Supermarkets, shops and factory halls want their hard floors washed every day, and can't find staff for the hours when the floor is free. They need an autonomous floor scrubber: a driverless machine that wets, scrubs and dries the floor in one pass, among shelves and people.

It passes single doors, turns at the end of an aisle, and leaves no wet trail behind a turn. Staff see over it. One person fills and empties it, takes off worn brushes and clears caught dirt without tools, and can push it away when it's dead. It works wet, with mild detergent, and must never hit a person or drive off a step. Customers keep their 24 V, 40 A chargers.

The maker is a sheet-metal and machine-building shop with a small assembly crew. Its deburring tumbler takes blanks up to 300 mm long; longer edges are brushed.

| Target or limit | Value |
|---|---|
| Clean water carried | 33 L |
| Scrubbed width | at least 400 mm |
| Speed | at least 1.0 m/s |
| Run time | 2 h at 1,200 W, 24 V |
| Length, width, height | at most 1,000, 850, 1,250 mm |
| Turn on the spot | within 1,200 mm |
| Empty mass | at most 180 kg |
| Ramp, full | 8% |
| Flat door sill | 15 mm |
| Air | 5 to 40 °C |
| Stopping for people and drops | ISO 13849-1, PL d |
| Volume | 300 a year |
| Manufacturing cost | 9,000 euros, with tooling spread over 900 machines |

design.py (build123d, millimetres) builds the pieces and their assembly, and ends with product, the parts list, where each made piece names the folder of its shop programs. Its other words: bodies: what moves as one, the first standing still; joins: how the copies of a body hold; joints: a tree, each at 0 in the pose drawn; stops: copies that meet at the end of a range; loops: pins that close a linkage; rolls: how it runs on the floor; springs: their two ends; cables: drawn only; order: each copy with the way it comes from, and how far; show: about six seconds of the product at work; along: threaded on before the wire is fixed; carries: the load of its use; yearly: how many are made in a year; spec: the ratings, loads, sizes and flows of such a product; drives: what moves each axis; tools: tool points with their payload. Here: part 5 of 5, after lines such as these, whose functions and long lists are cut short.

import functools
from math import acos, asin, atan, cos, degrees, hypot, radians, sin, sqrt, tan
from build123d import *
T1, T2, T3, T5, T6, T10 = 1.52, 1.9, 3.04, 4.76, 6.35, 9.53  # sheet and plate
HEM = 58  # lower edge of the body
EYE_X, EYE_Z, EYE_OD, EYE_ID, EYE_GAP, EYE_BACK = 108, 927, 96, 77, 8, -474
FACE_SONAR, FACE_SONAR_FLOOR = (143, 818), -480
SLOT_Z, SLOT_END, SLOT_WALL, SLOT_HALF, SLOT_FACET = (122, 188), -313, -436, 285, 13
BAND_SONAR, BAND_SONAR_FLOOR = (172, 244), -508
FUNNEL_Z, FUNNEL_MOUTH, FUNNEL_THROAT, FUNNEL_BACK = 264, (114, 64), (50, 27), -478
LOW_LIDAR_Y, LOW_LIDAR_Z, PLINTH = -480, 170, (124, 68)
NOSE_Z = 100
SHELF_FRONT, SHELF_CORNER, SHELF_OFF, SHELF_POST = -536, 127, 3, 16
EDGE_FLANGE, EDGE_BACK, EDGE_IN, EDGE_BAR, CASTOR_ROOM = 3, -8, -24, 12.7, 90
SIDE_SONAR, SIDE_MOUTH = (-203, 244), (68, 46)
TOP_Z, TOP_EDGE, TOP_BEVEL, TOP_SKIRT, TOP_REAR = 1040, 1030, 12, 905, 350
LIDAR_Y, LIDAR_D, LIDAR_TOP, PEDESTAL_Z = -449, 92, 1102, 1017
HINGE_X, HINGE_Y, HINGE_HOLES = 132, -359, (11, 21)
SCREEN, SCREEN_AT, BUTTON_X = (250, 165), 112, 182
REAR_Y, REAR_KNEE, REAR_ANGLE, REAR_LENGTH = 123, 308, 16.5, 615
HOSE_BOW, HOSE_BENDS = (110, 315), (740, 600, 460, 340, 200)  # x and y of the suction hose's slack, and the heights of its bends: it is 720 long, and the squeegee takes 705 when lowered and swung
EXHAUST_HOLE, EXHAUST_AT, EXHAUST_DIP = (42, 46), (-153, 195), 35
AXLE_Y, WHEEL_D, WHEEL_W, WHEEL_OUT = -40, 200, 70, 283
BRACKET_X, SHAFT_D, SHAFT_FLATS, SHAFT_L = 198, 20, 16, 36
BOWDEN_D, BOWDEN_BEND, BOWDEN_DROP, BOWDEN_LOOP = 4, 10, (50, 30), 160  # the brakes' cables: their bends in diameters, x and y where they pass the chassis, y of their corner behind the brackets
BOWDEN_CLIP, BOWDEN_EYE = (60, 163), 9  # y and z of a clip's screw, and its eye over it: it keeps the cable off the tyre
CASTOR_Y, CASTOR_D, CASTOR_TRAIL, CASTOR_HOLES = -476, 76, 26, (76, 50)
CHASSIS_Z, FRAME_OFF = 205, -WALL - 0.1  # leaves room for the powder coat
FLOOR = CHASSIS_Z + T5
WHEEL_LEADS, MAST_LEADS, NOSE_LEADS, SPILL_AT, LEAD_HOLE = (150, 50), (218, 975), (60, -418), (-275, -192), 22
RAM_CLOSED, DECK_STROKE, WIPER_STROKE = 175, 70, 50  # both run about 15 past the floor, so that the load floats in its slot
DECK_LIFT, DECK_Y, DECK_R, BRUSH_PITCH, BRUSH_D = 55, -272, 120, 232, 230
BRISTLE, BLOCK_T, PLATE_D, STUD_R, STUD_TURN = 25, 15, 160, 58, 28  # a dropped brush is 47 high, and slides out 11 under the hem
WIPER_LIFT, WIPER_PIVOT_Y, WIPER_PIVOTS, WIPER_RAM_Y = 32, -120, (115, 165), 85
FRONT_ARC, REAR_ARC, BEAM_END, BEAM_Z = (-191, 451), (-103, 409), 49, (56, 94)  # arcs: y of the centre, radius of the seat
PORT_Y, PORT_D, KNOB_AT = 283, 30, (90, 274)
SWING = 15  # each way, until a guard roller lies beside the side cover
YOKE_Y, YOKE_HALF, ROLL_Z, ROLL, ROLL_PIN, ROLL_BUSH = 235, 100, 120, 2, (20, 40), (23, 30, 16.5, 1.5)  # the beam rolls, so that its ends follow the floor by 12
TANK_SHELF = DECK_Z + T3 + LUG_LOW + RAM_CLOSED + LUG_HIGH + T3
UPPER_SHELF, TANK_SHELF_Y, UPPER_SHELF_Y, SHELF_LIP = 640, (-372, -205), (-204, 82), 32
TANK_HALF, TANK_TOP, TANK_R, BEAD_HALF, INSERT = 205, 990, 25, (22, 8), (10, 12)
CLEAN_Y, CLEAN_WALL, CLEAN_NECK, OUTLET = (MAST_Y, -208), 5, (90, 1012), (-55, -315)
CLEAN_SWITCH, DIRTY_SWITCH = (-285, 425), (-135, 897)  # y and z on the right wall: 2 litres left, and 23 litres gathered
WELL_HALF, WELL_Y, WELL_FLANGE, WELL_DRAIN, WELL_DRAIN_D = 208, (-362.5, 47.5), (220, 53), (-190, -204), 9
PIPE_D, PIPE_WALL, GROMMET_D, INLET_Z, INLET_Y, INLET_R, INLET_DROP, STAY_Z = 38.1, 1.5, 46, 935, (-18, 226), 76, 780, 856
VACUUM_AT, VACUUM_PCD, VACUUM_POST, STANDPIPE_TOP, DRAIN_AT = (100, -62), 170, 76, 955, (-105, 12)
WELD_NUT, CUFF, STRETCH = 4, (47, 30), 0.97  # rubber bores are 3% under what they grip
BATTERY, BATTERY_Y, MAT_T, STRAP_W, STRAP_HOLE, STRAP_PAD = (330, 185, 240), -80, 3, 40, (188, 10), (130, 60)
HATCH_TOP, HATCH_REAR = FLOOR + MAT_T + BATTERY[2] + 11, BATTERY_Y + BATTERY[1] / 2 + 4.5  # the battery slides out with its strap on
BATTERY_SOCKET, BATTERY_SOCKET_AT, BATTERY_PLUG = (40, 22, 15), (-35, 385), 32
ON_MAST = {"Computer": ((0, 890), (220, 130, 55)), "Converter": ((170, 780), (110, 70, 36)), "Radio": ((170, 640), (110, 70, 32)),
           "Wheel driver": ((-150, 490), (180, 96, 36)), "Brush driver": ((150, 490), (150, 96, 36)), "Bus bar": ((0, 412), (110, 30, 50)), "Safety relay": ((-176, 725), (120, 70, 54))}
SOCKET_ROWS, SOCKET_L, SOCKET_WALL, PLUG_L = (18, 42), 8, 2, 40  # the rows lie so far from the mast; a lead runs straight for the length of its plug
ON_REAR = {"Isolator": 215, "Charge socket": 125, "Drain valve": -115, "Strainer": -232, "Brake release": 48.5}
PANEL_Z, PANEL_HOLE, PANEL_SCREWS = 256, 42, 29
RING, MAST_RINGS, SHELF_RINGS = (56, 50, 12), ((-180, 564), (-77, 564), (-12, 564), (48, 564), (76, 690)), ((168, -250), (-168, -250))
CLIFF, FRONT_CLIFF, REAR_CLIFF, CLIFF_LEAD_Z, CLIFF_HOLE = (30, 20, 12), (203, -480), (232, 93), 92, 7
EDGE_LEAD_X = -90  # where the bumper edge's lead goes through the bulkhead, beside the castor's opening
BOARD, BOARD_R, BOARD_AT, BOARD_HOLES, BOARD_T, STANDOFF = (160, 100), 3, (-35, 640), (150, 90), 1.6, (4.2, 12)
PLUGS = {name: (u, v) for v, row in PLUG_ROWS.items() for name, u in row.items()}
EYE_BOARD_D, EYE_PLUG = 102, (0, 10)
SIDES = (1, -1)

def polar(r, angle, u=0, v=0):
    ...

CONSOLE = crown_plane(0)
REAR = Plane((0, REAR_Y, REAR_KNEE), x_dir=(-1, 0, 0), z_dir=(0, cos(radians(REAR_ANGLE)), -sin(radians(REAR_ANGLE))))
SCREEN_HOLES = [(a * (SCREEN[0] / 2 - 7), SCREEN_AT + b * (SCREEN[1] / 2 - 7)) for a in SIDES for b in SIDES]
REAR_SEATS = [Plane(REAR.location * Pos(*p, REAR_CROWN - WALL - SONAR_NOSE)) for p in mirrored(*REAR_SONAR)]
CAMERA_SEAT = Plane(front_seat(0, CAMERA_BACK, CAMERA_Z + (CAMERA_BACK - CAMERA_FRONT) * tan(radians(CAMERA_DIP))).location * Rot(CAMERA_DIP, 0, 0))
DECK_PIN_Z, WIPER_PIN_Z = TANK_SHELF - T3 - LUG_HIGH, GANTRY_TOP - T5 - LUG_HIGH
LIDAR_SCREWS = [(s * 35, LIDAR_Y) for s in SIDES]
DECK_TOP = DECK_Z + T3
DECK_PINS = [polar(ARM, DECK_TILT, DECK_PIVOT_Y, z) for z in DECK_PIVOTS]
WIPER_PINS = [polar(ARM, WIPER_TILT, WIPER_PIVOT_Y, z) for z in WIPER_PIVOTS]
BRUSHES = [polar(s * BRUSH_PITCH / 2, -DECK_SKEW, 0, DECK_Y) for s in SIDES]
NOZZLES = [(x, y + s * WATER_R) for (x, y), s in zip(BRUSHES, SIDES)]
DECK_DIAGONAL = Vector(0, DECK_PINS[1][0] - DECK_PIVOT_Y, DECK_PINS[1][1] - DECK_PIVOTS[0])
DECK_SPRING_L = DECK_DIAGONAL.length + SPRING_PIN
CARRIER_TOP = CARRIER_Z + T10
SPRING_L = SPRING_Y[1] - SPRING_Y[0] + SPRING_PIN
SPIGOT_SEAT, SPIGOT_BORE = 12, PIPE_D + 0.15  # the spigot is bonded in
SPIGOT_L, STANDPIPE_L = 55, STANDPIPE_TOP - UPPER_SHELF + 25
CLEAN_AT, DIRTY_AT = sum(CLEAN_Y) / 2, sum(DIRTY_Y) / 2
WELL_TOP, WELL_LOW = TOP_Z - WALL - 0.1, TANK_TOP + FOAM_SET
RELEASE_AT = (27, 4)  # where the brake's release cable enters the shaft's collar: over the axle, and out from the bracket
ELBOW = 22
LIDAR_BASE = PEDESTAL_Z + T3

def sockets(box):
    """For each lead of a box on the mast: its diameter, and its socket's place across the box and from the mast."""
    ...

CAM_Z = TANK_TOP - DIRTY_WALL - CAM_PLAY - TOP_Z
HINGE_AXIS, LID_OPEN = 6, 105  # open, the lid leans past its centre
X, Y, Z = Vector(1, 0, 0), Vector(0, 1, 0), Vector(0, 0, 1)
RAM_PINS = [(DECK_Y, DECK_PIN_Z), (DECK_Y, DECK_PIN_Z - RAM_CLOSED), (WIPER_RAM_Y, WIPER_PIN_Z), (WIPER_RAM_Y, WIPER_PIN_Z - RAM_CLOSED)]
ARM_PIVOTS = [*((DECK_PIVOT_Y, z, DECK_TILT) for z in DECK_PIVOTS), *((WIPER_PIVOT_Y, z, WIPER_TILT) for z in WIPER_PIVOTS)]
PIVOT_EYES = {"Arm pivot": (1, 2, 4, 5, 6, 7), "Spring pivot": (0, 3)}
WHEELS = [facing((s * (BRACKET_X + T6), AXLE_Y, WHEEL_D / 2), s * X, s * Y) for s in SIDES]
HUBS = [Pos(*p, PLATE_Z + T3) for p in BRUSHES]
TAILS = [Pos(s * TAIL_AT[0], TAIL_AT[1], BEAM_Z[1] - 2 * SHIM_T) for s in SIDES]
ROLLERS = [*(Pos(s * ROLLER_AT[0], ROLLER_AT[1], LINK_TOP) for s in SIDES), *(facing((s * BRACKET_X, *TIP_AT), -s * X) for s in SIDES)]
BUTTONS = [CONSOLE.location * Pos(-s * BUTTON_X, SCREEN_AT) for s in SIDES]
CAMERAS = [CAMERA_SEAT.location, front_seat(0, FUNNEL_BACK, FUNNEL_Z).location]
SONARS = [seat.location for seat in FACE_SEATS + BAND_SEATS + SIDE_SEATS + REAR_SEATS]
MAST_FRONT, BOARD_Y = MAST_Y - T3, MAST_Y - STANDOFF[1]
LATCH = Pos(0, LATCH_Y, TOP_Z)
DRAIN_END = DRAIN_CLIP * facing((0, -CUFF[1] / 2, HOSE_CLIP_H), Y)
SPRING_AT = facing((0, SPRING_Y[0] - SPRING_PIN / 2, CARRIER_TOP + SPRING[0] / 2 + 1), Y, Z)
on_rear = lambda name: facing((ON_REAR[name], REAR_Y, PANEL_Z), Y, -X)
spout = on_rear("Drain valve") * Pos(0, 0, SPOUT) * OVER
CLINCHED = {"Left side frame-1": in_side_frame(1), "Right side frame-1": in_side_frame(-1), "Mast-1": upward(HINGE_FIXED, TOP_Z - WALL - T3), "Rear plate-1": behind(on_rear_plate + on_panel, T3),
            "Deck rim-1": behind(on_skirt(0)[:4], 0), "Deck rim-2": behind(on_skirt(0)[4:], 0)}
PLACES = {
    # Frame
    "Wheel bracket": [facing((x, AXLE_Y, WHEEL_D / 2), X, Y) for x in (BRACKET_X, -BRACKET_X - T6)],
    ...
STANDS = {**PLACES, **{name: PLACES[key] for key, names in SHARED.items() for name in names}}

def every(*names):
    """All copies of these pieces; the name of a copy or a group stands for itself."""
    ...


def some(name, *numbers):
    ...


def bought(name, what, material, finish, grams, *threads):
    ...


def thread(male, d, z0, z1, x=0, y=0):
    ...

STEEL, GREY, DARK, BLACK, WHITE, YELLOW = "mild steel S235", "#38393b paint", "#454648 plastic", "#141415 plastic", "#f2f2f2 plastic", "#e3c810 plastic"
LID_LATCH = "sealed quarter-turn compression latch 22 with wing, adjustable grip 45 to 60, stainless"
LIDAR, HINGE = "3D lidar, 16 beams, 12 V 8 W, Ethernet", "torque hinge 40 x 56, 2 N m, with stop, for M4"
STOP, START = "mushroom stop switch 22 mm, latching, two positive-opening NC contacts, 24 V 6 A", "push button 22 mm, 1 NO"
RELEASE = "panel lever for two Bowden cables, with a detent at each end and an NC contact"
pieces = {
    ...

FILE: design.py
    **bought("Outlet grommet", "top-hat grommet 16 x 22", "rubber EPDM", "black rubber", 4), **bought("Pipe grommet", "top-hat grommet 38 x 46", "rubber EPDM", "black rubber", 11),
    **bought("Cable grommet", "cable grommet 18 x 22", "rubber EPDM", "black rubber", 3),
    **bought("Weld nut", "weld nut M5, DIN 929", "mild steel", GREY, 2, thread(False, 5, 0, WELD_NUT)),
    **bought("Strainer", "panel bowl strainer 50 mesh with tap, push-in ports 12", "PP", DARK, 120), **bought("Outlet elbow", "push-in stem elbow, 16 stem, 12 tube", "acetal", DARK, 14),
    **bought("Hose cuff", "push-on cuff of a 38 wire-reinforced stretch hose", "rubber EPDM", "black rubber", 22), **bought("Hose clamp", "worm-drive hose clamp 32 to 50, DIN 3017", "stainless steel 304", "stainless steel", 22),
    **bought("Float valve", "float shut-off cage 38 with ball", "PP", WHITE, 95),
    **bought("Pipe clamp", "half of a pipe clamp 38, DIN 3015-1 group 5", "PA6", BLACK, 30),
    **bought("Vacuum motor", "bypass vacuum motor 24 V 400 W, 12 kPa, tangential outlet", "steel", "zinc steel", 2200),
    **bought("Muffler", "foam-lined exhaust muffler 38 with elbow", "rubber EPDM", "black rubber", 160),
    **bought("Pump", "diaphragm pump 24 V 25 W, 1.5 l/min, push-in ports 12", "PP", BLACK, 600), **bought("Water valve", "solenoid valve 24 V 6 W, normally shut, push-in ports: 12 in, two 8 out", "PA6", BLACK, 140),
    **bought("Drain valve", "panel ball valve 32 with hose tail", "PP", DARK, 170), **bought("Drain elbow", "moulded elbow end of the drain hose, 40", "rubber EPDM", "black rubber", 55),
    **bought("Battery", "LiFePO4 battery 25.6 V 125 Ah with protection, thermistor and touch-proof socket", "ABS", "#20304a plastic", 23000),
    **bought("Battery plug", "keyed two-pole battery plug 150 A, sealed", "PA6", "#c0281e plastic", 110),
    **bought("Fuse", "two-way fuse holder: 125 A main, 40 A charge", "PA6", BLACK, 70), **bought("Contactor", "contactor 24 V coil, 150 A, with mirror contact", "PA6", BLACK, 350),
    **bought("Isolator", "battery isolator switch 200 A", "PA6", "#c0281e plastic", 160), **bought("Charge socket", "charge socket 24 V 40 A with interlock contact and cap", "PA6", BLACK, 90),
    **bought("Computer", "fanless navigation computer 12 V 40 W with inertial unit and Ethernet switch", "aluminium", "black paint", 1600),
    **bought("Converter", "DC converter 24 V to 12 V 120 W", "aluminium", "aluminium", 300), **bought("Radio", "4G and Wi-Fi router 12 V 5 W", "aluminium", "black paint", 220),
    **bought("Wheel driver", "servo driver 24 V, 2 x 30 A peak, CAN, safe torque off, two brake and two encoder outputs", "aluminium", "black paint", 480),
    **bought("Brush driver", "motor driver 24 V, 2 x 15 A and 1 x 25 A, CAN, soft start", "aluminium", "black paint", 480), **bought("Bus bar", "distribution block 150 A: power rail, logic rail and return, with branch fuses of 60, 50 and twice 15 A", "PA6", BLACK, 260),
    **bought("Safety relay", "configurable two-channel safety relay 24 V, PL d: stop, 8k2 edge and PNP inputs, safe Ethernet, speed and direction monitor for two encoders, reset, feedback loop, two outputs of 6 A", "PA6", YELLOW, 380),
    **bought("Brake release", RELEASE, "zinc", "black paint", 190), **bought("Release lever", RELEASE, "zinc", "#c0281e paint", 90),
    **bought("Cliff sensor", "infrared floor sensor 24 V, PNP output that is on while it sees the floor, test input, IP67", "ABS", BLACK, 15),
    **bought("Lidar base", LIDAR, "aluminium", GREY, 450, *(thread(False, 5, 0, 10, x) for x, _ in LIDAR_SCREWS)), **bought("Lidar window", LIDAR, "PC", "#0a55a0 plastic", 280), **bought("Lidar cap", LIDAR, "aluminium", "#77787a paint", 110),
    **bought("Low lidar", "2D safety lidar 24 V 3 W, 270 degrees, switched protective fields to 2 m, safe Ethernet", "aluminium", GREY, 170, *(thread(False, 3, 0, -8, s * 18) for s in SIDES)),
    **bought("Sonar", "ultrasonic sensor 12 V, RS485, IP67", "ABS", "#202122 plastic", 30), **bought("Depth camera", "depth camera 5 V 2.5 W, 87 x 58 degrees, 0.3 to 3.5 m, USB", "aluminium", "#2c2d30 paint", 75),
    **bought("Safety edge", "pressure-sensitive bumper edge, formed to shape, 2 wires with end resistor", "rubber EPDM", "#232425 rubber", 420),
    **bought("Screen", "touch screen 10.1 inch 12 V 8 W, IP65 front", "aluminium", BLACK, 850, *(thread(False, 4, 0, 6.5, u, v - SCREEN_AT) for u, v in SCREEN_HOLES)),
    **bought("Stop button", STOP, "PA6", YELLOW, 40, thread(True, 22, 0, -14)), **bought("Stop head", STOP, "PA6", "#c0281e plastic", 15),
    **bought("Start button", START, "PA6", BLACK, 35, thread(True, 22, 0, -14)), **bought("Start head", START, "PA6", "#2e8b45 plastic", 3),
    **bought("Button nut", "ring nut M22 x 1.5", "PA6", BLACK, 2, thread(False, 22, 0, 6)),
    **bought("Latch body", LID_LATCH, "stainless steel 304", "stainless steel", 60, thread(True, 22, 0, -30)), **bought("Latch wing", LID_LATCH, "stainless steel 304", "stainless steel", 42, thread(True, 8, CAM_Z + 12, CAM_Z - 12)),
    **bought("Latch cam", "latch cam 42 with jam nuts M8", "stainless steel 304", "stainless steel", 35, thread(False, 8, CAM_Z + 5, CAM_Z - 9)),
    **bought("Latch nut", "ring nut M22 x 1.5", "PA6", BLACK, 2, thread(False, 22, 0, 6)),
    **bought("Fixed leaf", HINGE, "zinc", "black paint", 32), **bought("Lid leaf", HINGE, "zinc", "black paint", 28),
}

xyz = lambda v: [round(c, 4) for c in v]


def hub_motor(k, turning):
    """The fixed or the turning parts of wheel k."""
    names, ring_name = (("Wheel rotor", "Tyre"), "outer") if turning else (("Wheel stator", "Wheel brake", "Wheel encoder"), "inner")
    return [*(f"{n}-{k}" for n in names), *some(f"Wheel bearing {ring_name} ring", 2 * k - 1, 2 * k)]


def arm(k):
    return [f"Lift arm-{k}", *some("Arm bush", *range(4 * k - 3, 4 * k + 1))]


def pivots(arms, end):
    """The shoulder screws at the front (0) or rear (1) end of these arms."""
    return [f"{name}-{2 * eyes.index(eye) + n}" for eye in (2 * k - 2 + end for k in arms) for name, eyes in PIVOT_EYES.items() if eye in eyes for n in (1, 2)]


def clinch_nuts(sheet):
    start = sum(len(CLINCHED[other]) for other in list(CLINCHED)[: list(CLINCHED).index(sheet)])
    return some("Clinch nut", *range(start + 1, start + len(CLINCHED[sheet]) + 1))


def roller(*numbers):
    return [f"{name}-{k}" for name in ("Roller washer", "Guard roller", "Roller pin") for k in numbers]


def threes(name, k):
    return some(name, 3 * k - 2, 3 * k - 1, 3 * k)


def spindle(k):
    return [*(f"{n}-{k}" for n in ("Brush shaft", "Brush key", "Brush hub", "Shaft washer", "Shaft screw", "Drive plate", "Brush")), *threes("Plate screw", k), *threes("Brush magnet", k)]


BEAM = ["Squeegee beam", "Hose spigot-1", "Front blade", "Front blade band", "Front blade screw", "Rear blade", "Rear blade band", "Wing screw", "End plate", "End plate screw",
        *some("Roller washer", 1, 2), *some("Roller pin", 1, 2), "Tail stem", "Tail shim", "Tail knob", "Hose cuff-1"]
HANDS = ((1, "left"), (2, "right"))

bodies = {
    "frame": every("Chassis"),
    "castor fork": every("Castor fork"),
    "castor wheel": every("Castor wheel"),
    **{f"{hand} wheel": hub_motor(k, True) for k, hand in HANDS},
    "deck lower arm": arm(1),
    "deck upper arm": arm(2),
    "deck actuator": ["Actuator case-1"],
    "deck rod": ["Actuator rod-1", "Rod eye bush-1"],
    "deck": every("Deck plate", "Deck post", "Deck rim", "Splash skirt", "Skirt band", "Skirt screw", "Brush motor", "Motor screw", "Nozzle", "Nozzle nut", "Slotted lug",
                  "Actuator pin-2", "Actuator nut-2", *pivots((1, 2), 1), *clinch_nuts("Deck rim-1"), *clinch_nuts("Deck rim-2")),
    **{f"{hand} brush": spindle(k) for k, hand in HANDS},
    "squeegee lower arm": arm(3),
    "squeegee upper arm": arm(4),
    "squeegee actuator": ["Actuator case-2"],
    "squeegee rod": ["Actuator rod-2", "Rod eye bush-2"],
    "carrier": every("Carrier", "Carrier post", "Swing housing", "Housing screw", "Swing bearing outer ring", "Centring spring", "Spring anchor", "Carrier lug", "Actuator pin-4", "Actuator nut-4", *pivots((3, 4), 1)),
    "swing link": every("Swing link", "Link floor", "Stop pin", "Swing spindle", "Swing spacer", "Swing bearing inner ring", "Spindle washer", *some("Shaft screw", 3, 4), "Spring post",
                        "Tilt block", "Tilt screw", "Roll bush", "Roll stop"),
    "squeegee": every("Yoke", "Roll pin", "Roll nut", "Beam knob", *BEAM),
    **{f"{hand} {name.lower()}": [f"{name}-{k}"] for k, hand in HANDS for name in ("Guard roller", "Tail fork", "Tail wheel")},
    **{f"{hand} tip roller": [f"Guard roller-{k + 2}"] for k, hand in HANDS},
    "lid": every("Lid", "Lid gasket", "Lid leaf", "Lid screw", "Lid nut", "Latch body", "Latch nut"),
    "lid latch": every("Latch wing", "Latch cam"),
    "stop head": every("Stop head"),
    "start head": every("Start head"),
    "release lever": every("Release lever"),
}


def joint(name, on, at, axis, moves=None, kind="hinge", **more):
    return {"name": name, "type": kind, "on": on, "moves": moves or name, "at": xyz(at), "axis": xyz(axis), **more}


def lift(name, load, arms, pins, ram, travel):
    """A parallelogram and the actuator that lowers it: its joints and its loops."""
    top, foot = RAM_PINS[2 * ram - 2 : 2 * ram]
    hinges = [joint(f"{name} {which} arm", "frame", (0, *ARM_PIVOTS[k - 1][:2]), X) for which, k in zip(("lower", "upper"), arms)]
    hinges += [joint(f"{name} level", f"{name} lower arm", (0, *pins[0]), X, load), joint(f"{name} actuator", "frame", (0, *top), X)]
    slide = joint(f"{name} lift", f"{name} actuator", (0, *foot), -Z, f"{name} rod", "slide", range=[0, travel])
    return [*hinges, slide], [{"between": [body, load], "at": [0, *xyz(p)], "axis": [1, 0, 0]} for body, p in ((f"{name} upper arm", pins[1]), (f"{name} rod", foot))]


deck_joints, deck_loops = lift("deck", "deck", (1, 2), DECK_PINS, 1, DECK_STROKE)
wiper_joints, wiper_loops = lift("squeegee", "carrier", (3, 4), WIPER_PINS, 2, WIPER_STROKE)

joints = [
    *(joint(f"{hand} wheel", "frame", WHEELS[k - 1].position, X) for k, hand in HANDS),
    *(joint(f"{hand} tip roller", "frame", ROLLERS[k + 1].position, X) for k, hand in HANDS),
    joint("castor swivel", "frame", (0, CASTOR_Y, NOSE_Z), Z, "castor fork"),
    joint("castor wheel", "castor fork", (0, CASTOR_Y + CASTOR_TRAIL, CASTOR_D / 2), X),
    *deck_joints,
    *(joint(f"{hand} brush", "deck", HUBS[k - 1].position, -s * Z) for (k, hand), s in zip(HANDS, SIDES)),  # their front edges sweep inward
    *wiper_joints,
    joint("squeegee swing", "carrier", (0, AXLE_Y, CARRIER_TOP), Z, "swing link", range=[-SWING, SWING]),
    joint("squeegee roll", "swing link", (0, YOKE_Y, ROLL_Z), Y, "squeegee", range=[-ROLL, ROLL], holds_by="load"),
    *(joint(f"{hand} guard roller", "squeegee", PLACES["Guard roller"][k - 1].position, Z) for k, hand in HANDS),
    *(joint(f"{hand} tail fork", "squeegee", TAILS[k - 1].position, Z) for k, hand in HANDS),
    *(joint(f"{hand} tail wheel", f"{hand} tail fork", PLACES["Tail wheel"][k - 1].position, X) for k, hand in HANDS),
    joint("lid", "frame", (0, HINGE_Y, TOP_Z + HINGE_AXIS), X, range=[0, LID_OPEN], holds_by=["Fixed leaf-1", "Lid leaf-1"]),
    joint("lid latch", "lid", LATCH.position, Z, range=[0, 90], holds_by=["Latch body-1", "Latch wing-1"]),
    joint("stop button", "frame", BUTTONS[0].position, -CONSOLE.z_dir, "stop head", "slide", range=[0, 5], holds_by=["Stop button-1", "Stop head-1"]),
    joint("start button", "frame", BUTTONS[1].position, -CONSOLE.z_dir, "start head", "slide", range=[0, 2], holds_by=["Start button-1", "Start head-1"]),
    joint("brake release", "frame", on_rear("Brake release").position, Y, "release lever", range=[0, 90], holds_by=["Brake release-1", "Release lever-1"]),
]


def joined(how, piece, *names):
    return [[copy, every(piece)[0], how] for copy in every(*names)]


def paired(how, first, second):
    return [[a, b, how] for a, b in zip(every(*first), every(*second))]


SIDE_FRAMES = ("Left side frame", "Right side frame")
SHELL_CLIP_SET, LEFT_CLIPS, RIGHT_CLIPS = some("Cover clip", *range(1, 9)), some("Cover clip", 9, 10, 11), some("Cover clip", 12, 13, 14)
joins = [
    *joined("weld", "Chassis", *SIDE_FRAMES, "Bulkhead", "Wheel bracket", "Cross plate", "Deck hanger", "Squeegee hanger", "Rear plate", "Battery rail", "Gantry leg"),
    *joined("weld", "Bulkhead", "Nose plate", "Deck hanger"),
    *joined("weld", "Cross plate", "Wheel bracket", "Squeegee hanger"),
    *(j for frame in SIDE_FRAMES for j in joined("weld", frame, "Bulkhead", "Lower shelf", "Upper shelf", "Mast", "Rear plate")),
    *joined("weld", "Mast", "Lower shelf", "Lidar pedestal"),
    *joined("weld", "Lower shelf", "Upper lug-1", "Upper lug-2"),
    *joined("weld", "Upper shelf", "Weld nut"),
    *joined("weld", "Rear plate", "Pipe stay"),
    *joined("weld", "Gantry", "Gantry leg", "Upper lug-3", "Upper lug-4"),
    *joined("weld", "Deck plate", "Deck post", "Deck rim", "Slotted lug"),
    *joined("weld", "Carrier", "Carrier post", "Carrier lug"),
    *joined("weld", "Swing link", "Stop pin", "Link floor"),
    *(j for sheet in CLINCHED for j in joined("press", sheet, *clinch_nuts(sheet))),
    *(j for k in range(1, 5) for j in joined("press", *arm(k))),
    *joined("press", "Swing housing", "Swing bearing outer ring"),
    *joined("press", "Tilt block", "Roll bush", "Roll stop"),
    *joined("press", "Mast", "Standoff", "Cable grommet-7", "Cable grommet-8"),
    *joined("glue", "Squeegee beam", "Hose spigot-1"),
    *(j for k, _ in HANDS for how, name in (("press", "Brush"), ("magnet", "Drive plate")) for j in joined(how, f"{name}-{k}", *threes("Brush magnet", k))),
    *(j for k, _ in HANDS for j in joined("magnet", SIDE_FRAMES[k - 1], *some("Cover magnet", 2 * k - 1, 2 * k))),
    *joined("overmould", "Clean tank", *some("Tank insert", 1, 2, 3, 4)),
    *joined("overmould", "Recovery tank", *some("Tank insert", 5, 6, 7, 8)),
    *joined("press", "Clean tank", "Outlet grommet", "Switch grommet-1", "Filler cap"),
    *joined("press", "Recovery tank", "Tank grommet", "Switch grommet-2"),
    *paired("press", ["Standpipe", "Hose spigot-2", "Inlet pipe", "Outlet elbow", "Level switch"], ["Tank grommet", "Outlet grommet", "Switch grommet"]),
    *paired("press", ["Standpipe", "Standpipe", "Inlet pipe"], ["Pipe grommet"]),
    *paired("press", ["Float valve", "Vacuum motor", "Pipe stay"], ["Pipe grommet"]),
    *joined("press", "Basket holder", "Holder nut"),
    *joined("clamp", "Inlet pipe", "Pipe clamp"),
    *joined("rests", "Basket holder", "Debris basket"),
    *paired("press", ["Hose cuff", "Drain elbow", "Muffler", "Battery plug"], ["Hose spigot-1", "Inlet pipe", "Hose spigot-2", "Drain valve", "Drain plug", "Drain valve", "Vacuum motor", "Battery"]),
    *paired("clamp", ["Hose clamp", "Hose clip"], ["Hose cuff-3", "Drain elbow", "Muffler", *some("Hose cuff", 2, 4, 5)]),  # the cuff on the beam is pulled off by hand
    *joined("glue", "Battery strap", "Strap pad"),
    *joined("press", "Chassis", *some("Cable grommet", 1, 2, 3, 4, 5, 6)),
    *joined("press", "Bulkhead", "Lead grommet"),
    *joined("glue", "Tank well", "Top cover", "Filler gasket", "Neck gasket", "Well drain"),
    *joined("glue", "Lidar cowl", "Lidar gasket"),  # once the cowl is screwed on, a bead of black sealant fills its seam
    *joined("glue", "Rear cover", "Rear bezel"),
    *paired("glue", ["Vacuum gasket", "Lid gasket", "Battery mat"], ["Vacuum motor", "Lid", "Chassis"]),
    *joined("glue", "Bumper shelf", "Shelf post"),
    *joined("glue", "Sensor band", "Band bezel", "Camera funnel", "Safety edge"),
    *joined("glue", "Face", "Left face bezel", "Right face bezel", "Camera bezel", "Face nose", "Left eye", "Right eye"),
    *joined("glue", "Front shell", *SHELL_CLIP_SET),
    *joined("glue", "Left side cover", *LEFT_CLIPS, "Side bezel-1", "Cover magnet-1", "Cover magnet-2"),
    *joined("glue", "Right side cover", *RIGHT_CLIPS, "Side bezel-2", "Cover magnet-3", "Cover magnet-4"),
]


def first(*names):
    return [{"put": every(*names)}]


def put(way, travel, *names):
    """One step for each piece, with all its copies."""
    return [{"put": every(n), "from": xyz(way), "travel": travel} for n in names]


def unit(way, travel, *names):
    return [{"put": every(*names), "from": xyz(way), "travel": travel}]


def fit(travel, *names):
    """Each copy comes in along its own axis; those that share a direction go in one step."""
    steps = {}
    for copy in every(*names):
        name, k = copy.rsplit("-", 1)
        steps.setdefault((name, *xyz(Plane(STANDS[name][int(k) - 1]).z_dir)), []).append(copy)
    return [{"put": copies, "from": list(key[1:]), "travel": travel} for key, copies in steps.items()]


def reach(names, *moves):
    """Straight moves from each copy's place outward."""
    return [{"put": [copy], "path": [xyz(move) for move in moves]} for copy in every(*names)]


def group(name, *steps):
    return [{"group": name, "steps": sum(steps, [])}]


def sonars(*numbers):
    return [step for k in numbers for step in put(-Plane(SONARS[k - 1]).z_dir, 30, f"Sonar-{k}") + fit(15, *some("Sonar screw", 2 * k - 1, 2 * k))]


def camera(k):
    return put(-Plane(CAMERAS[k - 1]).z_dir, 30, f"Depth camera-{k}") + fit(15, *some("Camera screw", 2 * k - 1, 2 * k))


def actuator(k):
    return unit(Z, 60, f"Actuator case-{k}", f"Actuator rod-{k}", f"Rod eye bush-{k}") + fit(50, f"Actuator pin-{2 * k}") + fit(12, f"Actuator nut-{2 * k}")


def side_cover(k, hand, clip_set):
    inward = -SIDES[k - 1] * X
    return group(f"{hand} side", first(f"{hand.title()} side cover"), put(inward, 30, *clip_set, f"Side bezel-{k}", *some("Cover magnet", 2 * k - 1, 2 * k)), sonars(4 + k)) + put(-inward, 60, f"@{hand} side")


order = sum([
    # Frame
    *(group(sheet, first(sheet), fit(10, *clinch_nuts(sheet)), put(Y, 20, "Standoff") if sheet == "Mast-1" else []) for sheet in CLINCHED),
    group("nose", first("Bulkhead"), put(Y, 20, "Deck hanger"), put(-Y, 20, "Nose plate")), group("cross plate", first("Cross plate"), put(Y, 20, "Squeegee hanger")),
    group("gantry", first("Gantry"), put(-Z, 60, "Upper lug-3", "Upper lug-4", "Gantry leg")),
    first("Chassis"), put(-Z, 60, "@nose", "Wheel bracket", "@cross plate"), put(Z, 60, "@gantry", "Battery rail", "@Rear plate-1"),
    put(X, 60, "@Left side frame-1"), put(-X, 60, "Lower shelf", "Upper shelf", "@Mast-1"), put(-Z, 60, "Upper lug-1", "Upper lug-2", "Weld nut"), put(-Y, 60, "Lidar pedestal", "Pipe stay"),
    put(-X, 60, "@Right side frame-1"), fit(20, *some("Cable grommet", 1, 2, 3, 4, 5, 7, 8), "Pipe grommet-3", "Lead grommet", "Lead clip", "Slot screw", "Slot nut"), fit(20, *some("Cable ring", 1, 2, 3, 4, 5)),
    reach(some("Cable ring", 6, 7), -40 * Z, -400 * Y), fit(60, "Ring screw"),
    put(REAR.z_dir, 40, "Handle"), fit(20, "Handle screw"),
    unit(-Z, 60, "Castor plate", "Castor fork", "Castor wheel"), fit(15, "Castor screw", "Cliff sensor", "Cliff screw"),
    # Tanks, suction and battery
    group("clean tank", first("Clean tank"), fit(30, *some("Tank insert", 1, 2, 3, 4)), put(-Z, 30, "Outlet grommet"), fit(70, "Switch grommet-1", "Level switch-1")),
    group("basket holder", first("Basket holder"), fit(10, "Holder nut"), put(Z, 80, "Pipe clamp-1", "Pipe clamp-2", "Clamp washer", "Clamp screw")),
    group("float", first("Float valve"), fit(30, "Pipe grommet-1")),
    group("recovery tank", first("Recovery tank"), fit(30, *some("Tank insert", 5, 6, 7, 8), "Tank grommet"), fit(70, "Switch grommet-2", "Level switch-2"), put(-Z, 360, "Standpipe", "Hose spigot-2"), put(Y, 80, "Inlet pipe"),
          reach(["@basket holder"], -36 * Y, 62 * Z, 23 * Y, 150 * Z), put(Z, 200, "@float", "Debris basket")),  # the holder's clamp is tightened through the neck
    put(Z, 700, "@clean tank", "@recovery tank"), fit(20, *some("Tank spacer", 1, 2, 3), *some("Tank washer", 1, 2, 3, 4), *some("Tank screw", 1, 2, 3, 4)),
    reach([*some("Tank spacer", 4, 5), *some("Tank washer", 5, 6, 7, 8), *some("Tank screw", 5, 6, 7, 8)], -60 * Z, 500 * Y), put(-Z, 30, "Outlet elbow"),
    group("drain cuff", first("Hose cuff-3"), put(-Z, 20, "Hose clamp-1")), group("inlet cuff", first("Hose cuff-2"), put(-Z, 20, "Hose clamp-4")), reach(["@drain cuff", "@inlet cuff"], -40 * Z, 500 * Y),
    group("muffler", first("Muffler"), put(-Y, 20, "Hose clamp-3")),
    group("vacuum", first("Vacuum plate"), put(Z, 100, "Vacuum motor", "Pipe grommet-2", "Vacuum gasket", "Vacuum sleeve"), put(Y, 40, "@muffler")),
    reach(["@vacuum"], -38 * Z, 500 * Y), fit(90, "Vacuum screw"),
    put(X, 500, "Battery mat"), group("strap", first("Battery strap"), put(-Z, 20, "Strap pad")), group("battery", first("Battery"), put(Z, 230, "@strap")), put(X, 550, "@battery"),
    [step for copy in every("Strap screw") for step in fit(15, copy)],
    *(group(f"arm {k}", first(arm(k)[0]), fit(10, *arm(k)[1:])) for k in range(1, 5)),
    group("deck", first("Deck plate"), put(Z, 60, "Deck post", "Slotted lug"), *(put(-Z, 90, f"{n}-{k}") for n in ("@Deck rim", "Splash skirt", "Skirt band") for k, _ in HANDS),
          fit(15, "Skirt screw", "Nozzle", "Nozzle nut"), actuator(1), put(-Y, 200, "@arm 1", "@arm 2"), fit(40, *pivots((1, 2), 1)),
          *(unit(Z, 60, f"Brush motor-{k}", f"Brush shaft-{k}") for k, _ in HANDS), fit(15, "Motor screw"), put(X, 10, "Brush key"), put(-Z, 40, "Brush hub"),
          fit(40, *some("Shaft washer", 1, 2), *some("Shaft screw", 1, 2)), put(-Z, 30, "Drive plate"), fit(15, "Plate screw")),
    group("swing housing", first("Swing housing"), *(unit(s * Z, 15, f"Swing bearing inner ring-{k}", f"Swing bearing outer ring-{k}") + put(Z, 50, *then) for k, s, then in ((1, -1, ["Swing spacer"]), (2, 1, [])))),
    group("link", first("Swing link"), put(Z, 20, "Stop pin"), put(-Z, 20, "Link floor")),
    group("carrier", first("Carrier"), put(Z, 60, "Carrier post", "Carrier lug", "@swing housing"), fit(20, "Housing screw"), put(-Z, 80, "Swing spindle"), fit(20, "Spindle washer-2", "Shaft screw-4"),
          put(-Z, 45, "@link"), fit(45, "Spindle washer-1", "Shaft screw-3"), put(Z, 30, "Centring spring"), put(Z, 45, "Spring anchor", "Spring post"), actuator(2), put(-Y, 200, "@arm 3", "@arm 4"), fit(40, *pivots((3, 4), 1))),
    put(-Z, 330, "@carrier"), fit(290, *pivots((3, 4), 0)), put(-Z, 330, "@deck"), fit(290, *pivots([2], 0)), *(reach([pin], 60 * s * X, 100 * Z, -300 * Y) for pin, s in zip(pivots([1], 0), SIDES)),
    reach(["Deck spring"], 30 * X.cross(DECK_DIAGONAL).normalized(), 70 * Z, -350 * Y),
    fit(350, *some("Actuator pin", 1, 3), *some("Actuator nut", 1, 3)),
    # Wheels
    fit(20, "Bowden clip", "Bowden screw"),
    *(unit(-Z, 160, *hub_motor(k, False), *hub_motor(k, True)) for k, _ in HANDS), fit(40, "Axle washer", "Axle nut", *roller(3, 4)),
    # Electrics and sensors
    put(-Y, 200, "Pump", "Contactor"), put(-X, 120, "Water valve"), put(Z, 60, "Fuse"), reach(["Chassis screw"], 90 * Z, -700 * Y), put(X, 150, "Battery plug"),
    put(Y, 50, "Isolator", "Charge socket", "Drain valve", "Strainer"), unit(Y, 50, "Brake release", "Release lever"), fit(15, "Panel screw"),
    group("drain elbow", first("Drain elbow"), put(Y, 20, "Hose clamp-2")), reach(["@drain elbow"], -20 * Y, 250 * Z, 400 * Y),
    put(-Y, 60, *ON_MAST), fit(15, "Mast screw"), put(-Y, 60, "Control board"), fit(15, "Board screw"),
    unit(Z, 40, "Lidar base", "Lidar window", "Lidar cap"), fit(15, "Lidar screw"),
    group("low lidar", first("Lidar plinth"), put(-Z, 20, "Low lidar"), fit(45, "Low lidar screw")), put(-Y, 120, "@low lidar"), fit(20, "Plinth screw", "Cable grommet-6"),
    # Covers
    group("band", first("Sensor band"), put(Y, 60, "Band bezel", "Camera funnel"), sonars(3, 4), camera(2)), put(-Y, 300, "@band"), fit(15, "Band screw"),
    group("bumper shelf", first("Bumper shelf"), put(-Z, 30, "Shelf post")), put(-Y, 160, "@bumper shelf"), fit(15, "Shelf screw"), put(-Y, 200, "Safety edge"), put(-Z, 30, "Edge carrier"), fit(25, "Edge screw"),
    group("face", first("Face"), put(Y, 60, "Left face bezel", "Right face bezel", "Left eye", "Right eye", "Eye board"), put(CAMERA_SEAT.z_dir, 30, "Camera bezel"), put(-Y, 30, "Face nose"), fit(15, "Eye screw"), sonars(1, 2), camera(1)),
    put(-Y, 300, "@face"), fit(15, "Face screw"),
    group("top", first("Top cover"), put(CONSOLE.z_dir, 40, "Screen"), fit(15, "Screen screw"), *(unit(CONSOLE.z_dir, 60, f"{n} button", f"{n} head") for n in ("Stop", "Start")), fit(50, "Button nut"),
          put(-Z, 140, "Tank well", "Filler gasket", "Neck gasket", "Well drain")),
    put(Z, 220, "@top"), fit(15, "Top screw"), put(Z, 50, "Filler cap"), group("cowl", first("Lidar cowl"), put(-Z, 30, "Lidar gasket")), put(Z, 140, "@cowl"), fit(20, "Cowl screw"),
    group("lid", first("Lid"), put(-Z, 20, "Lid gasket"), *(unit(Z, 20, f"Fixed leaf-{k}", f"Lid leaf-{k}") for k, _ in HANDS), fit(20, "Lid screw", "Lid nut"),
          unit(Z, 80, "Latch body", "Latch wing"), fit(70, "Latch nut"), put(-Z, 25, "Latch cam")),
    put(Z, 80, "@lid"), fit(20, "Hinge screw"),
    group("rear cover", first("Rear cover"), put(-REAR.z_dir, 30, "Rear bezel"), sonars(7, 8), put(REAR.z_dir, 80, "Hose clip", "Clip screw"), put(-REAR.z_dir, 30, "Clip nut")),
    put(Vector(0, *polar(1, -EXHAUST_DIP)), 80, "@rear cover"), fit(15, "Rear screw"),
    group("spout cuff", first("Hose cuff-4"), put(Y, 25, "Hose clamp-5")), put(Y, 40, "@spout cuff"), put(REAR.y_dir, 40, "Hose cuff-5"), put(REAR.y_dir, 25, "Drain plug"),
    group("front shell", first("Front shell"), put(-X, 30, *SHELL_CLIP_SET[:4]), put(X, 30, *SHELL_CLIP_SET[4:])), put(-Y, 750, "@front shell"),
    side_cover(1, "left", LEFT_CLIPS), side_cover(2, "right", RIGHT_CLIPS), fit(20, "Trim", "Trim screw"),
    # Brushes and squeegee
    *(group(f"{hand} brush", first(f"Brush-{k}"), put(Z, 20, *threes("Brush magnet", k))) for k, hand in HANDS),
    [{"put": [f"@{hand} brush"], "turn": {"at": xyz(HUBS[k - 1].position), "axis": [0, 0, 1], "angle": -s * STUD_TURN}, "path": [[0, 0, 2 - DECK_LIFT], [s * 350, 0, 0]]} for (k, hand), s in zip(HANDS, SIDES)],
    group("squeegee", first("Squeegee beam"), put(Z, 40, "Hose spigot-1", "Hose cuff-1"), put(-Y, 30, "Front blade", "Front blade band"), put(Y, 30, "Rear blade", "Rear blade band"), fit(20, "Front blade screw", "Wing screw"),
          put(Z, 30, "End plate"), fit(40, "End plate screw", *roller(1, 2)), put(-Z, 10, *some("Tail shim", 2, 4, 1, 3)), *(unit(-Z, 40, *(f"Tail {n}-{k}" for n in ("stem", "fork", "wheel"))) for k, _ in HANDS), fit(30, "Tail knob")),
    group("yoke", first("Tilt block"), fit(20, "Roll bush"), put(Y, 45, "Roll stop", "Yoke"), put(-Y, 70, "Roll pin"), put(Y, 20, "Roll nut")), put(Y, 60, "@yoke"), fit(25, "Tilt screw"),
    put(Y, 300, "@squeegee"), fit(30, "Beam knob"),
], [])


CABLE_BEND, LANE_Y = 3.3, -407  # in diameters; where the leads run down ahead of the drivers
RELAY_LANES = {"wheel driver": -21, "cliff 2": -15, "edge": -9, "cliff 1": -3, "mirror": 3, "lidar": 9, "cliff 4": 15, "cliff 3": 21}


def cable(d, finish, *route, to="frame", carried=0, bend=CABLE_BEND):
    """Straight runs between rounded corners; a None keeps the value of the corner before. The last point, and so many carried bends before it, lie on the body named by to."""
    spots = [Vector(route[0])]
    for corner in route[1:]:
        spots.append(Vector(*(before if c is None else c for c, before in zip(corner, spots[-1]))))
    ways = [(b - a).normalized() for a, b in zip(spots, spots[1:])]
    through = [["frame", xyz(spots[0]), xyz(ways[0])]]
    for k, (spot, a, b) in enumerate(zip(spots[1:], ways, ways[1:]), 1):
        cut, body = bend * d * tan(radians(a.get_angle(b)) / 2), "frame" if k < len(ways) - carried else to
        through += [[body, xyz(spot - a * cut), xyz(a)], [body, xyz(spot + b * cut), xyz(b)]]
    return {"d": d, "finish": finish, "through": [*through, [to, xyz(spots[-1]), xyz(ways[-1])]]}


def socket(box, lead, z=None):
    """The floor of a lead's socket, and the lead's first corner: at z, or just clear of its plug."""
    (x, middle), (_, h, _) = ON_MAST[box]
    d, aside, out = sockets(box)[lead]
    floor = middle - h / 2 - SOCKET_WALL
    return [(x + aside, MAST_FRONT - out, height) for height in (floor, z or floor - PLUG_L - CABLE_BEND * d)]


def into(*where):
    return socket(*where)[::-1]


def lead(box, name, finish, *route, z=None, **more):
    """A cable that starts in its socket."""
    return cable(sockets(box)[name][0], finish, *socket(box, name, z), *route, **more)


def relay_lead(name, *route):
    """A lead of the safety relay, which runs down through the ring below it."""
    x, z = MAST_RINGS[0]
    return lead("Safety relay", name, LEAD, (x + RELAY_LANES[name], LANE_Y, z + 20), *route)


def plug(name, y=LANE_Y):
    """A plug of the control board, and the point ahead of it at y."""
    return [(BOARD_AT[0] + PLUGS[name][0], v, BOARD_AT[1] + PLUGS[name][1]) for v in (BOARD_Y - BOARD_T, y)]


def to_wheel(s, z):
    return [(s * WHEEL_LEADS[0], WHEEL_LEADS[1], z), (s * WHEEL_LEADS[0], WHEEL_LEADS[1], 170), (s * 125, AXLE_Y, WHEEL_D / 2), (s * (BRACKET_X + T6 - SHAFT_L), AXLE_Y, WHEEL_D / 2)]


def to_button(s):
    x, z = s * MAST_LEADS[0], MAST_LEADS[1]
    return [(s * 200, -405, z - 25), (x, -392, z), (x, 154, z), (s * (BUTTON_X + 10.5), 154, z)]


RED, LEAD, DATA, HOSE = "red rubber", "black rubber", "grey rubber", "#9fb4c0 rubber"
GLAND_Z, PLUG_X, (PLUG_Y, PLUG_Z) = DECK_TOP + 175, BATTERY[0] / 2 + BATTERY_PLUG, BATTERY_SOCKET_AT
(_, BUS_Z), (_, BUS_H, BUS_D) = ON_MAST["Bus bar"]
BUS_LOW, BUS_TOP, BUS_FRONT = BUS_Z - BUS_H / 2, BUS_Z + BUS_H / 2, MAST_FRONT - BUS_D

OVER_BATTERY, BEFORE_BATTERY = HATCH_TOP + 14, -184  # the leads on the left side arch over the hatch, so that the battery slides out under them
TUBE_Z, STRAINER_X, DRAIN_X = TANK_SHELF - SHELF_LIP - 11, ON_REAR["Strainer"], ON_REAR["Drain valve"]
SWITCH_X, RELEASE_X = -TANK_HALF - 13, BRACKET_X + T6 + RELEASE_AT[1]


def to_brake(s):
    x, y = BOWDEN_DROP
    return [(s * x, y, PANEL_Z), (None, None, BOWDEN_CLIP[1] + BOWDEN_EYE), (s * RELEASE_X, BOWDEN_LOOP, None), (None, AXLE_Y, None), (None, None, WHEEL_D / 2 + RELEASE_AT[0])]


def rear_sonar(k, aside):
    """A socket behind rear sonar k, and a point ahead of it."""
    return [REAR_SEATS[k].from_local_coords((aside, 0, z)) for z in (-14, -34)]


def to_front_cliff(s, z):
    (x, y), sensor, clip = NOSE_LEADS, s * FRONT_CLIFF[0], SLOT_WALL + T3 + 3
    return [(s * (x + 4), y, z), (None, None, 190), (sensor, clip, 192), (sensor, clip, 150), (sensor, y, CLIFF_LEAD_Z), (sensor, FRONT_CLIFF[1] + CLIFF[1] / 2, CLIFF_LEAD_Z)]


def to_rear_cliff(s):
    (x, y), z = WHEEL_LEADS, CHASSIS_Z - 8
    return [(s * (x + 7), y, None), (None, None, 190), (s * 190, REAR_CLIFF[1], z), (s * (REAR_CLIFF[0] - CLIFF[1] / 2), REAR_CLIFF[1], z)]


# Battery, 25.6 V 125 Ah: plug, 125 A fuse, isolator, then two branches on the bus bar; single cores of 25 mm2, 10 across. The charge socket enters at a 40 A fuse.
#   At work the motors take 45 A and all else 4.6 A, together 1,200 W: four fifths of the charge last 2 h.
# Motor rail, 24 V, 45 A at work and 115 A peak, behind the contactor. Each driver is fed by two single cores of 10 mm2, 7 across:
#   wheel driver, 60 A fuse: two hub motors of 30 A peak (3 x 2.5 mm2), their brakes and encoders in the same cable. It limits acceleration to 0.5 m/s2, a quarter of what lifts the castor.
#   brush driver, 50 A fuse: two brush motors of 15 A peak (2 x 1.5 mm2), vacuum motor 17 A (2 x 2.5 mm2).
#   control board, 15 A fuse and 10 A on the board (2 x 1.5 mm2): both actuators (3.6 A each at most), pump (1 A) and valve, together 8.4 A.
# Logic rail, 24 V 15 A, ahead of the contactor: converter; and behind the board's 2 A fuse its controller, eyes and buzzer, the safety relay and the contactor's coil.
# 12 V 10 A, from the converter: radio and computer, which feeds the upper lidar, cameras, sonars and screen through their data cables.
# The safety relay feeds and watches the low lidar and the four cliff sensors. It also watches the stop button's two contacts (in series with those of the charge socket and the brake release),
#   the safety edge's end resistor, the contactor's mirror contact and both wheels' encoders. If one trips, its first output drops the contactor's coil (0.4 A),
#   and its second the wheel driver's torque: all six drives stop and the brakes close, while the computer stays on.
#   People: at the mass limit, the robot stops on the level from 1.2 m/s in 0.60 m (0.1 s, then 1.5 m/s2), and the lidar's protective field reaches 0.85 m past the nose; it shrinks with the speed.
#   Drops: the upper camera must have seen floor over that same stretch, which the computer confirms to the relay in every cycle.
#   Without both, and in reverse, the relay allows 0.1 m/s. Edge and cliff sensors then stop the robot in 8 mm (0.05 s): the edge gives 11, and the sensors lead the castor by 30.
#   Once it stands after such a trip, the relay closes again for 0.5 m at that speed, only away from the sensor that tripped. Any other trip is reset by the start button.
# The board reads both level switches, and ends the run when one opens or its lead breaks. CAN links computer, board and drivers.
# Under the lower shelf, whose lips they pass closely, the leads wear a braided sleeve.
cables = [
    cable(10, RED, (PLUG_X, PLUG_Y + 10, PLUG_Z), (250, PLUG_Y + 10, PLUG_Z), (262, 45, 320), (262, 45, FLOOR + 28)),
    cable(10, RED, (262, 85, FLOOR + 28), (262, 85, 325), (222, 28, 325), (222, 28, 250), (222, REAR_Y - 38, 250)),
    cable(10, RED, (207, REAR_Y - 38, 263), (207, 45, 263), (207, 45, OVER_BATTERY), (250, 0, OVER_BATTERY), (262, BEFORE_BATTERY, OVER_BATTERY), (262, BEFORE_BATTERY, 315), (235, -285, 315), (235, -285, FLOOR + 60)),
    cable(5, RED, (235, -315, FLOOR + 60), (235, -315, 345), (200, -402, 345), (25, -402, 345), (25, -402, BUS_LOW)),
    cable(10, LEAD, (PLUG_X, PLUG_Y - 10, PLUG_Z), (232, PLUG_Y - 10, PLUG_Z), (232, PLUG_Y - 10, OVER_BATTERY + 14), (187, BEFORE_BATTERY, OVER_BATTERY + 14), (187, BEFORE_BATTERY, TUBE_Z), (187, -290, TUBE_Z), (187, -404, 328), (0, -404, 328), (0, -404, BUS_LOW)),
    cable(5, RED, (132, REAR_Y - 30, PANEL_Z), (132, 36, PANEL_Z), (200, 36, 226), (247, 36, 226)),
    cable(5, LEAD, (118, REAR_Y - 30, PANEL_Z), (118, 28, PANEL_Z), (185, 28, PLUG_Z), (185, PLUG_Y + BATTERY_SOCKET[0] / 2 + 3, PLUG_Z)),
    cable(10, RED, (245, -328, 258), (245, -410, 258), (215, -458, BUS_Z), (0, None, None), (0, BUS_FRONT, BUS_Z)),
    *(lead(driver, pole, colour, (s * x, None, None), (None, None, BUS_LOW), z=z) for driver, s in (("Wheel driver", -1), ("Brush driver", 1)) for pole, colour, x, z in (("plus", RED, 46, 372), ("minus", LEAD, 28, 360))),
    # Motors and brakes
    lead("Wheel driver", "left wheel", LEAD, (175, -400, 286), (175, -290, TUBE_Z), (175, BEFORE_BATTERY, TUBE_Z), (175, BEFORE_BATTERY, OVER_BATTERY), (175, WHEEL_LEADS[1], OVER_BATTERY), *to_wheel(1, 286), z=286),
    lead("Wheel driver", "right wheel", LEAD, (-186, -290, TUBE_Z), (-186, BEFORE_BATTERY, TUBE_Z), (-186, -10, 308), *to_wheel(-1, 308), z=320),
    *(lead("Brush driver", f"{hand} brush", LEAD, (None, ahead, None), *way, (x, ahead, GLAND_Z), (x, y - 50, GLAND_Z), to="deck")
      for (_, hand), (x, y), ahead, way in zip(HANDS, BRUSHES, (-433, -446), ([], [(BRUSHES[1][0], None, None)]))),
    lead("Brush driver", "vacuum", LEAD, (163, -290, TUBE_Z), (163, BEFORE_BATTERY, TUBE_Z), (VACUUM_AT[0], BEFORE_BATTERY, 510), (VACUUM_AT[0], VACUUM_AT[1] - 45, 510), z=328),
    cable(BOWDEN_D, DATA, (56, REAR_Y - 20, PANEL_Z), (None, REAR_Y - 30, None), *to_brake(1), bend=BOWDEN_BEND),
    cable(BOWDEN_D, DATA, (40, REAR_Y - 20, PANEL_Z), (None, BOWDEN_DROP[1], None), *to_brake(-1), bend=BOWDEN_BEND),
    # Safety relay
    lead("Safety relay", "board", LEAD, (None, -446, None), *plug("safety", -446)[::-1]),
    lead("Safety relay", "computer", DATA, (-106, -430, None), (None, None, 720), *into("Computer", "relay")),
    lead("Safety relay", "stop", LEAD, (-214, -436, None), (-210, None, 780), *to_button(-1)),
    cable(3, LEAD, (125, REAR_Y - 30, 268), (125, 65, 268), (100, 120, 420), (-140, 154, 800), (-140, 154, MAST_LEADS[1]), (10.5 - BUTTON_X, 154, MAST_LEADS[1])),
    cable(3, LEAD, (112, REAR_Y - 30, 266), (112, 50, 266), (50, 50, 270), (50, REAR_Y - 20, 270)),
    relay_lead("wheel driver", (None, None, 385), *into("Wheel driver", "relay", 385)),
    relay_lead("mirror", (None, None, 385), (None, -426, 356), (222, None, None), (222, -410, 232), (222, -328, 232)),
    relay_lead("edge", (None, None, 258), (4 - NOSE_LEADS[0], NOSE_LEADS[1], None), (None, None, 130), (EDGE_LEAD_X, None, CLIFF_LEAD_Z), (None, -455, None), (None, -490, NOSE_Z - 1.6), (None, SHELF_FRONT - EDGE_IN, None)),
    relay_lead("lidar", (None, None, 335), (-150, -425, 300), (-40, -440, 226), (0, LOW_LIDAR_Y, None), (None, None, LOW_LIDAR_Z + 12)),
    *(relay_lead(f"cliff {k}", (None, None, z), *to_front_cliff(s, z)) for k, s, z in ((1, 1, 268), (2, -1, 250))),
    *(relay_lead(f"cliff {k}", (None, None, TUBE_Z - 3), (None, -235, None), (-175, BEFORE_BATTERY, z), (None, y, None), (x, 18, 228), *to_rear_cliff(s))
      for k, s, x, y, z in ((3, 1, 157, 18, 332), (4, -1, -175, -50, 324))),
    # Control board
    *(cable(5, LEAD, *plug(name), (None, None, BUS_TOP)) for name in ("supply", "power")),
    cable(3, LEAD, *plug("contactor"), (None, None, 520), (None, -421, 440), (None, None, 364), (230, None, None), (230, -405, 240), (230, -328, 240)),
    cable(4, LEAD, *plug("deck"), (None, None, 520), (None, -421, 440), (None, None, 342), (None, -345, None), (-22, -300, 366), (-32, DECK_Y + 40, 366), (0, DECK_Y + 40, 366), (0, DECK_Y + 40, DECK_PIN_Z - 7), to="deck actuator"),
    cable(4, LEAD, *plug("squeegee"), (None, None, 520), (-66, None, TUBE_Z), (-150, -290, TUBE_Z), (-150, -230, TUBE_Z), (-175, BEFORE_BATTERY, TUBE_Z), (-175, 20, TUBE_Z),
          (0, WIPER_RAM_Y - 40, WIPER_PIN_Z + 20), (0, WIPER_RAM_Y - 40, WIPER_PIN_Z - 7), to="squeegee actuator"),
    cable(3, LEAD, *plug("pump"), (None, None, 420), (None, -402, 241), (-235, -400, 241), (-235, -344, 241)),
    cable(3, LEAD, *plug("valve"), (None, None, 420), (None, -402, 270), (-205, -380, None), (-241, -345, 318), (-241, -152, 318), (-241, -152, FLOOR + 58)),
    cable(3, LEAD, *plug("levels", -398), (-110, None, 720), (None, None, 775), (-190, None, 860), (None, None, 940), (-213, -390, 972), (-213, -340, 972), (SWITCH_X - 16, DIRTY_SWITCH[0], 960), (None, None, DIRTY_SWITCH[1] + 4), (SWITCH_X, None, None)),
    cable(3, LEAD, *((x, DIRTY_SWITCH[0], DIRTY_SWITCH[1] - 4) for x in (SWITCH_X, SWITCH_X - 22)), (-245, CLEAN_SWITCH[0], 660), (-245, *CLEAN_SWITCH), (SWITCH_X, *CLEAN_SWITCH)),
    cable(3, LEAD, *plug("start", -426), (190, -426, 750), *to_button(1)),
    *(cable(3, LEAD, *plug(name, y), (s * EYE_X, y, 725), (s * EYE_X, y, EYE_Z + EYE_PLUG[1]), (s * EYE_X, EYE_BACK + BOARD_T, EYE_Z + EYE_PLUG[1])) for name, s, y in (("left eye", 1, -440), ("right eye", -1, -435))),
    cable(3, DATA, *plug("drivers", -432), (-100, None, 389), *into("Wheel driver", "board", 389)),
    lead("Wheel driver", "link", DATA, (None, -428, None), (socket("Brush driver", "link")[0][0], None, None), *into("Brush driver", "link")),
    cable(3, DATA, *plug("computer", -398), (None, None, 720), *into("Computer", "board")),
    lead("Converter", "supply", LEAD, (None, -414, None), (69, -400, 620), (None, None, 520), (46, MAST_FRONT - 12, 470), (None, None, BUS_TOP)),
    # Computer and sensors
    lead("Converter", "computer", LEAD, (None, -414, None), (55, None, 765), *into("Computer", "supply", 765)),
    lead("Converter", "radio", LEAD, (None, -410, None), (198, None, 552), *into("Radio", "supply", 552)),
    lead("Computer", "radio", DATA, (62, None, 725), (None, None, 544), *into("Radio", "computer", 544)),
    lead("Computer", "lidar", DATA, (0, LIDAR_Y, None), (None, None, LIDAR_BASE - 14)),
    lead("Computer", "upper camera", DATA, *((CAMERAS[0] * Pos(-20, 0, z)).position for z in (-60, -24))),
    lead("Computer", "lower camera", DATA, (56, -404, 715), (None, None, 520), (45, -436, 450), (None, None, 340), (15, -428, FUNNEL_Z), (15, FUNNEL_BACK + 24, FUNNEL_Z)),
    lead("Computer", "screen", DATA, (108, -420, None), (150, -400, 850), (172, -392, 980), (215, -392, 980), (215, 134, 980), (150, 134, 1007), (SCREEN[0] / 2 - 13.5, 134, 1007)),
    *(lead("Computer", f"{hand} sonars", DATA, (None, -431, None), (s * 135, None, None), (None, None, FACE_SONAR[1]), (None, -457, None)) for (_, hand), s in zip(HANDS, SIDES)),
    *(cable(3, DATA, (s * 151, -457, FACE_SONAR[1]), (s * 151, -442, FACE_SONAR[1]), (s * 160, -468, 430), (s * 165, -458, BAND_SONAR[1]), (s * 165, -485, BAND_SONAR[1])) for s in SIDES),
    *(cable(3, DATA, *((s * x, y, BAND_SONAR[1]) for x, y in ((179, -485), (179, -458), (275, -385), (273, SIDE_SONAR[0]), (285, SIDE_SONAR[0])))) for s in SIDES),
    cable(3, DATA, (143, -457, FACE_SONAR[1]), (143, -424, FACE_SONAR[1]), (228, -385, 860), (222, -385, 970), (222, 150, 970), *rear_sonar(1, -10)[::-1]),
    cable(3, DATA, *rear_sonar(1, 10), *rear_sonar(0, -10)[::-1]),
    # Water: strainer, pump, valve, nozzles; the well's drain; suction hose; drain hoses
    cable(12, HOSE, (OUTLET[0] - ELBOW, OUTLET[1], TANK_SHELF - ELBOW), (-276, OUTLET[1], TANK_SHELF - ELBOW), (-276, -225, TUBE_Z), (-276, -150, TUBE_Z), (STRAINER_X - 10, 10, PANEL_Z), (STRAINER_X - 10, REAR_Y - 30, PANEL_Z)),
    cable(12, HOSE, (STRAINER_X + 10, REAR_Y - 30, PANEL_Z), (STRAINER_X + 10, 10, PANEL_Z), (-245, -150, TUBE_Z), (-253, -262, TUBE_Z), (-253, -262, FLOOR + 75)),
    cable(12, HOSE, (-217, -262, FLOOR + 75), (-217, -262, 330), (-232, -175, 330), (-232, -175, FLOOR + 58)),
    cable(8, HOSE, (-217, -178, 232), (-188, -178, 232), (None, NOZZLES[1][1], None), (*NOZZLES[1], None), (None, None, DECK_TOP + 22), to="deck"),
    cable(8, HOSE, (-217, -165, 252), (-195, None, None), (-160, -189, 290), (60, None, None), (*NOZZLES[0], None), (None, None, DECK_TOP + 22), to="deck"),
    cable(12, HOSE, (*WELL_DRAIN, WELL_LOW - 16), (*WELL_DRAIN, 966), (-224, -204, 910), (-224, -216, 660), (-224, -216, 580), (-262, SPILL_AT[1], 400), (-262, SPILL_AT[1], 300), (*SPILL_AT, 240), (*SPILL_AT, HEM + 20)),
    cable(42, "#2a2b2c rubber", (0, INLET_Y[1], INLET_DROP), *((*spot, z) for spot, z in zip(((0, INLET_Y[1]), (0, PORT_Y), HOSE_BOW, HOSE_BOW, (0, PORT_Y)), HOSE_BENDS)),
          (0, PORT_Y, BEAM_Z[1] - SPIGOT_SEAT + SPIGOT_L), to="squeegee", carried=1),

    cable(42, "#2a2b2c rubber", (*DRAIN_AT, UPPER_SHELF + 9 - SPIGOT_L), (*DRAIN_AT, 555), (DRAIN_X, REAR_Y - 53, 440), (DRAIN_X, REAR_Y - 53, PANEL_Z + 55)),
    cable(42, "#2a2b2c rubber", spout.position, (DRAIN_X, 345, PANEL_Z), (DRAIN_END * Pos(0, 0, -45)).position, DRAIN_END.position),  # unclipped, it stretches to 1.5 m
]

product = {
    "name": "Autonomous floor scrubber",
    "yearly": 300,
    "pieces": pieces,
    "bodies": bodies,
    "joins": joins,
    "joints": joints,
    "loops": deck_loops + wiper_loops,
    "stops": [*({"joint": "squeegee swing", "at": s * SWING, "between": ["Stop pin-1", "Carrier-1"]} for s in SIDES),
              *({"joint": "squeegee roll", "at": s * ROLL, "between": ["Yoke-1", "Roll stop-1"]} for s in SIDES), {"joint": "lid", "at": LID_OPEN, "between": ["Lid leaf-1", "Fixed leaf-1"]}],
    "springs": [{"copy": "Centring spring-1", "from": ["carrier", xyz(SPRING_AT.position)], "to": ["swing link", xyz((SPRING_AT * Pos(0, 0, SPRING_L)).position)]},
                *({"copy": copy, "from": ["frame", xyz(at.position)], "to": ["deck", xyz((at * Pos(0, 0, DECK_SPRING_L)).position)]} for copy, at in zip(every("Deck spring"), PLACES["Deck spring"]))],
    "drives": [
        *({"joint": f"{hand} wheel", "by": [f"Wheel stator-{k}", f"Wheel rotor-{k}"], "rated": 15, "peak": 40, "speed": 690, "brake": True} for k, hand in HANDS),
        *({"joint": f"{hand} brush", "by": [f"Brush motor-{k}", f"Brush shaft-{k}"], "rated": 4.5, "peak": 10, "speed": 1620} for k, hand in HANDS),
        *({"joint": f"{name} lift", "by": [f"Actuator case-{k}", f"Actuator rod-{k}"], "rated": 1000, "peak": 1200, "speed": 7.5, "brake": True} for k, name in ((1, "deck"), (2, "squeegee"))),
    ],
    "tools": [{"on": "Clean tank-1", "at": [0, CLEAN_AT, (TANK_SHELF + TANK_TOP) / 2], "payload_kg": 33}],  # the payload is water
    "rolls": {"along": [0, -1, 0], "wheels": [["left wheel", "Tyre-1"], ["right wheel", "Tyre-2"], ["castor wheel", "Castor wheel-1"]]},
    "cables": cables,
    "order": order,
    "show": [
        {"move": {"lid latch": 90, "deck lift": DECK_LIFT, "squeegee lift": WIPER_LIFT}, "light": True, "seconds": 1},
        {"move": {"roll": 500, "left brush": 1080, "right brush": 1080, "squeegee swing": 12}, "seconds": 1.5, "steady": True},
        {"move": {"roll": 1000, "left brush": 2160, "right brush": 2160, "squeegee swing": -12}, "seconds": 1.5, "steady": True},
        {"move": {"deck lift": 0, "squeegee lift": 0, "squeegee swing": 0, "lid latch": 0}, "seconds": 1},
        {"move": {"lid": LID_OPEN}, "seconds": 1},
    ],
    "carries": [{"on": ["Clean tank-1"], "newtons": 330}, {"on": ["Recovery tank-1"], "newtons": 260}],
    "spec": {"grams": 145000, "size": [None, None, LIDAR_TOP], "volts": 24, "watts": 1200, "run_hours": 2,
             # The stretches between the hoses: through the recovery tank to the blower, and out of the clean tank
             "flows": [{"of": "air", "bar": 0.12, "in": [0, INLET_Y[1], INLET_DROP + 5], "out": [*VACUUM_AT, STANDPIPE_TOP - STANDPIPE_L + 5], "bore": 25},
                       {"of": "water", "bar": 0.06, "in": [0, CLEAN_AT, TANK_TOP], "out": [OUTLET[0] - ELBOW + 3, OUTLET[1], TANK_SHELF - ELBOW], "bore": 8}]},
}
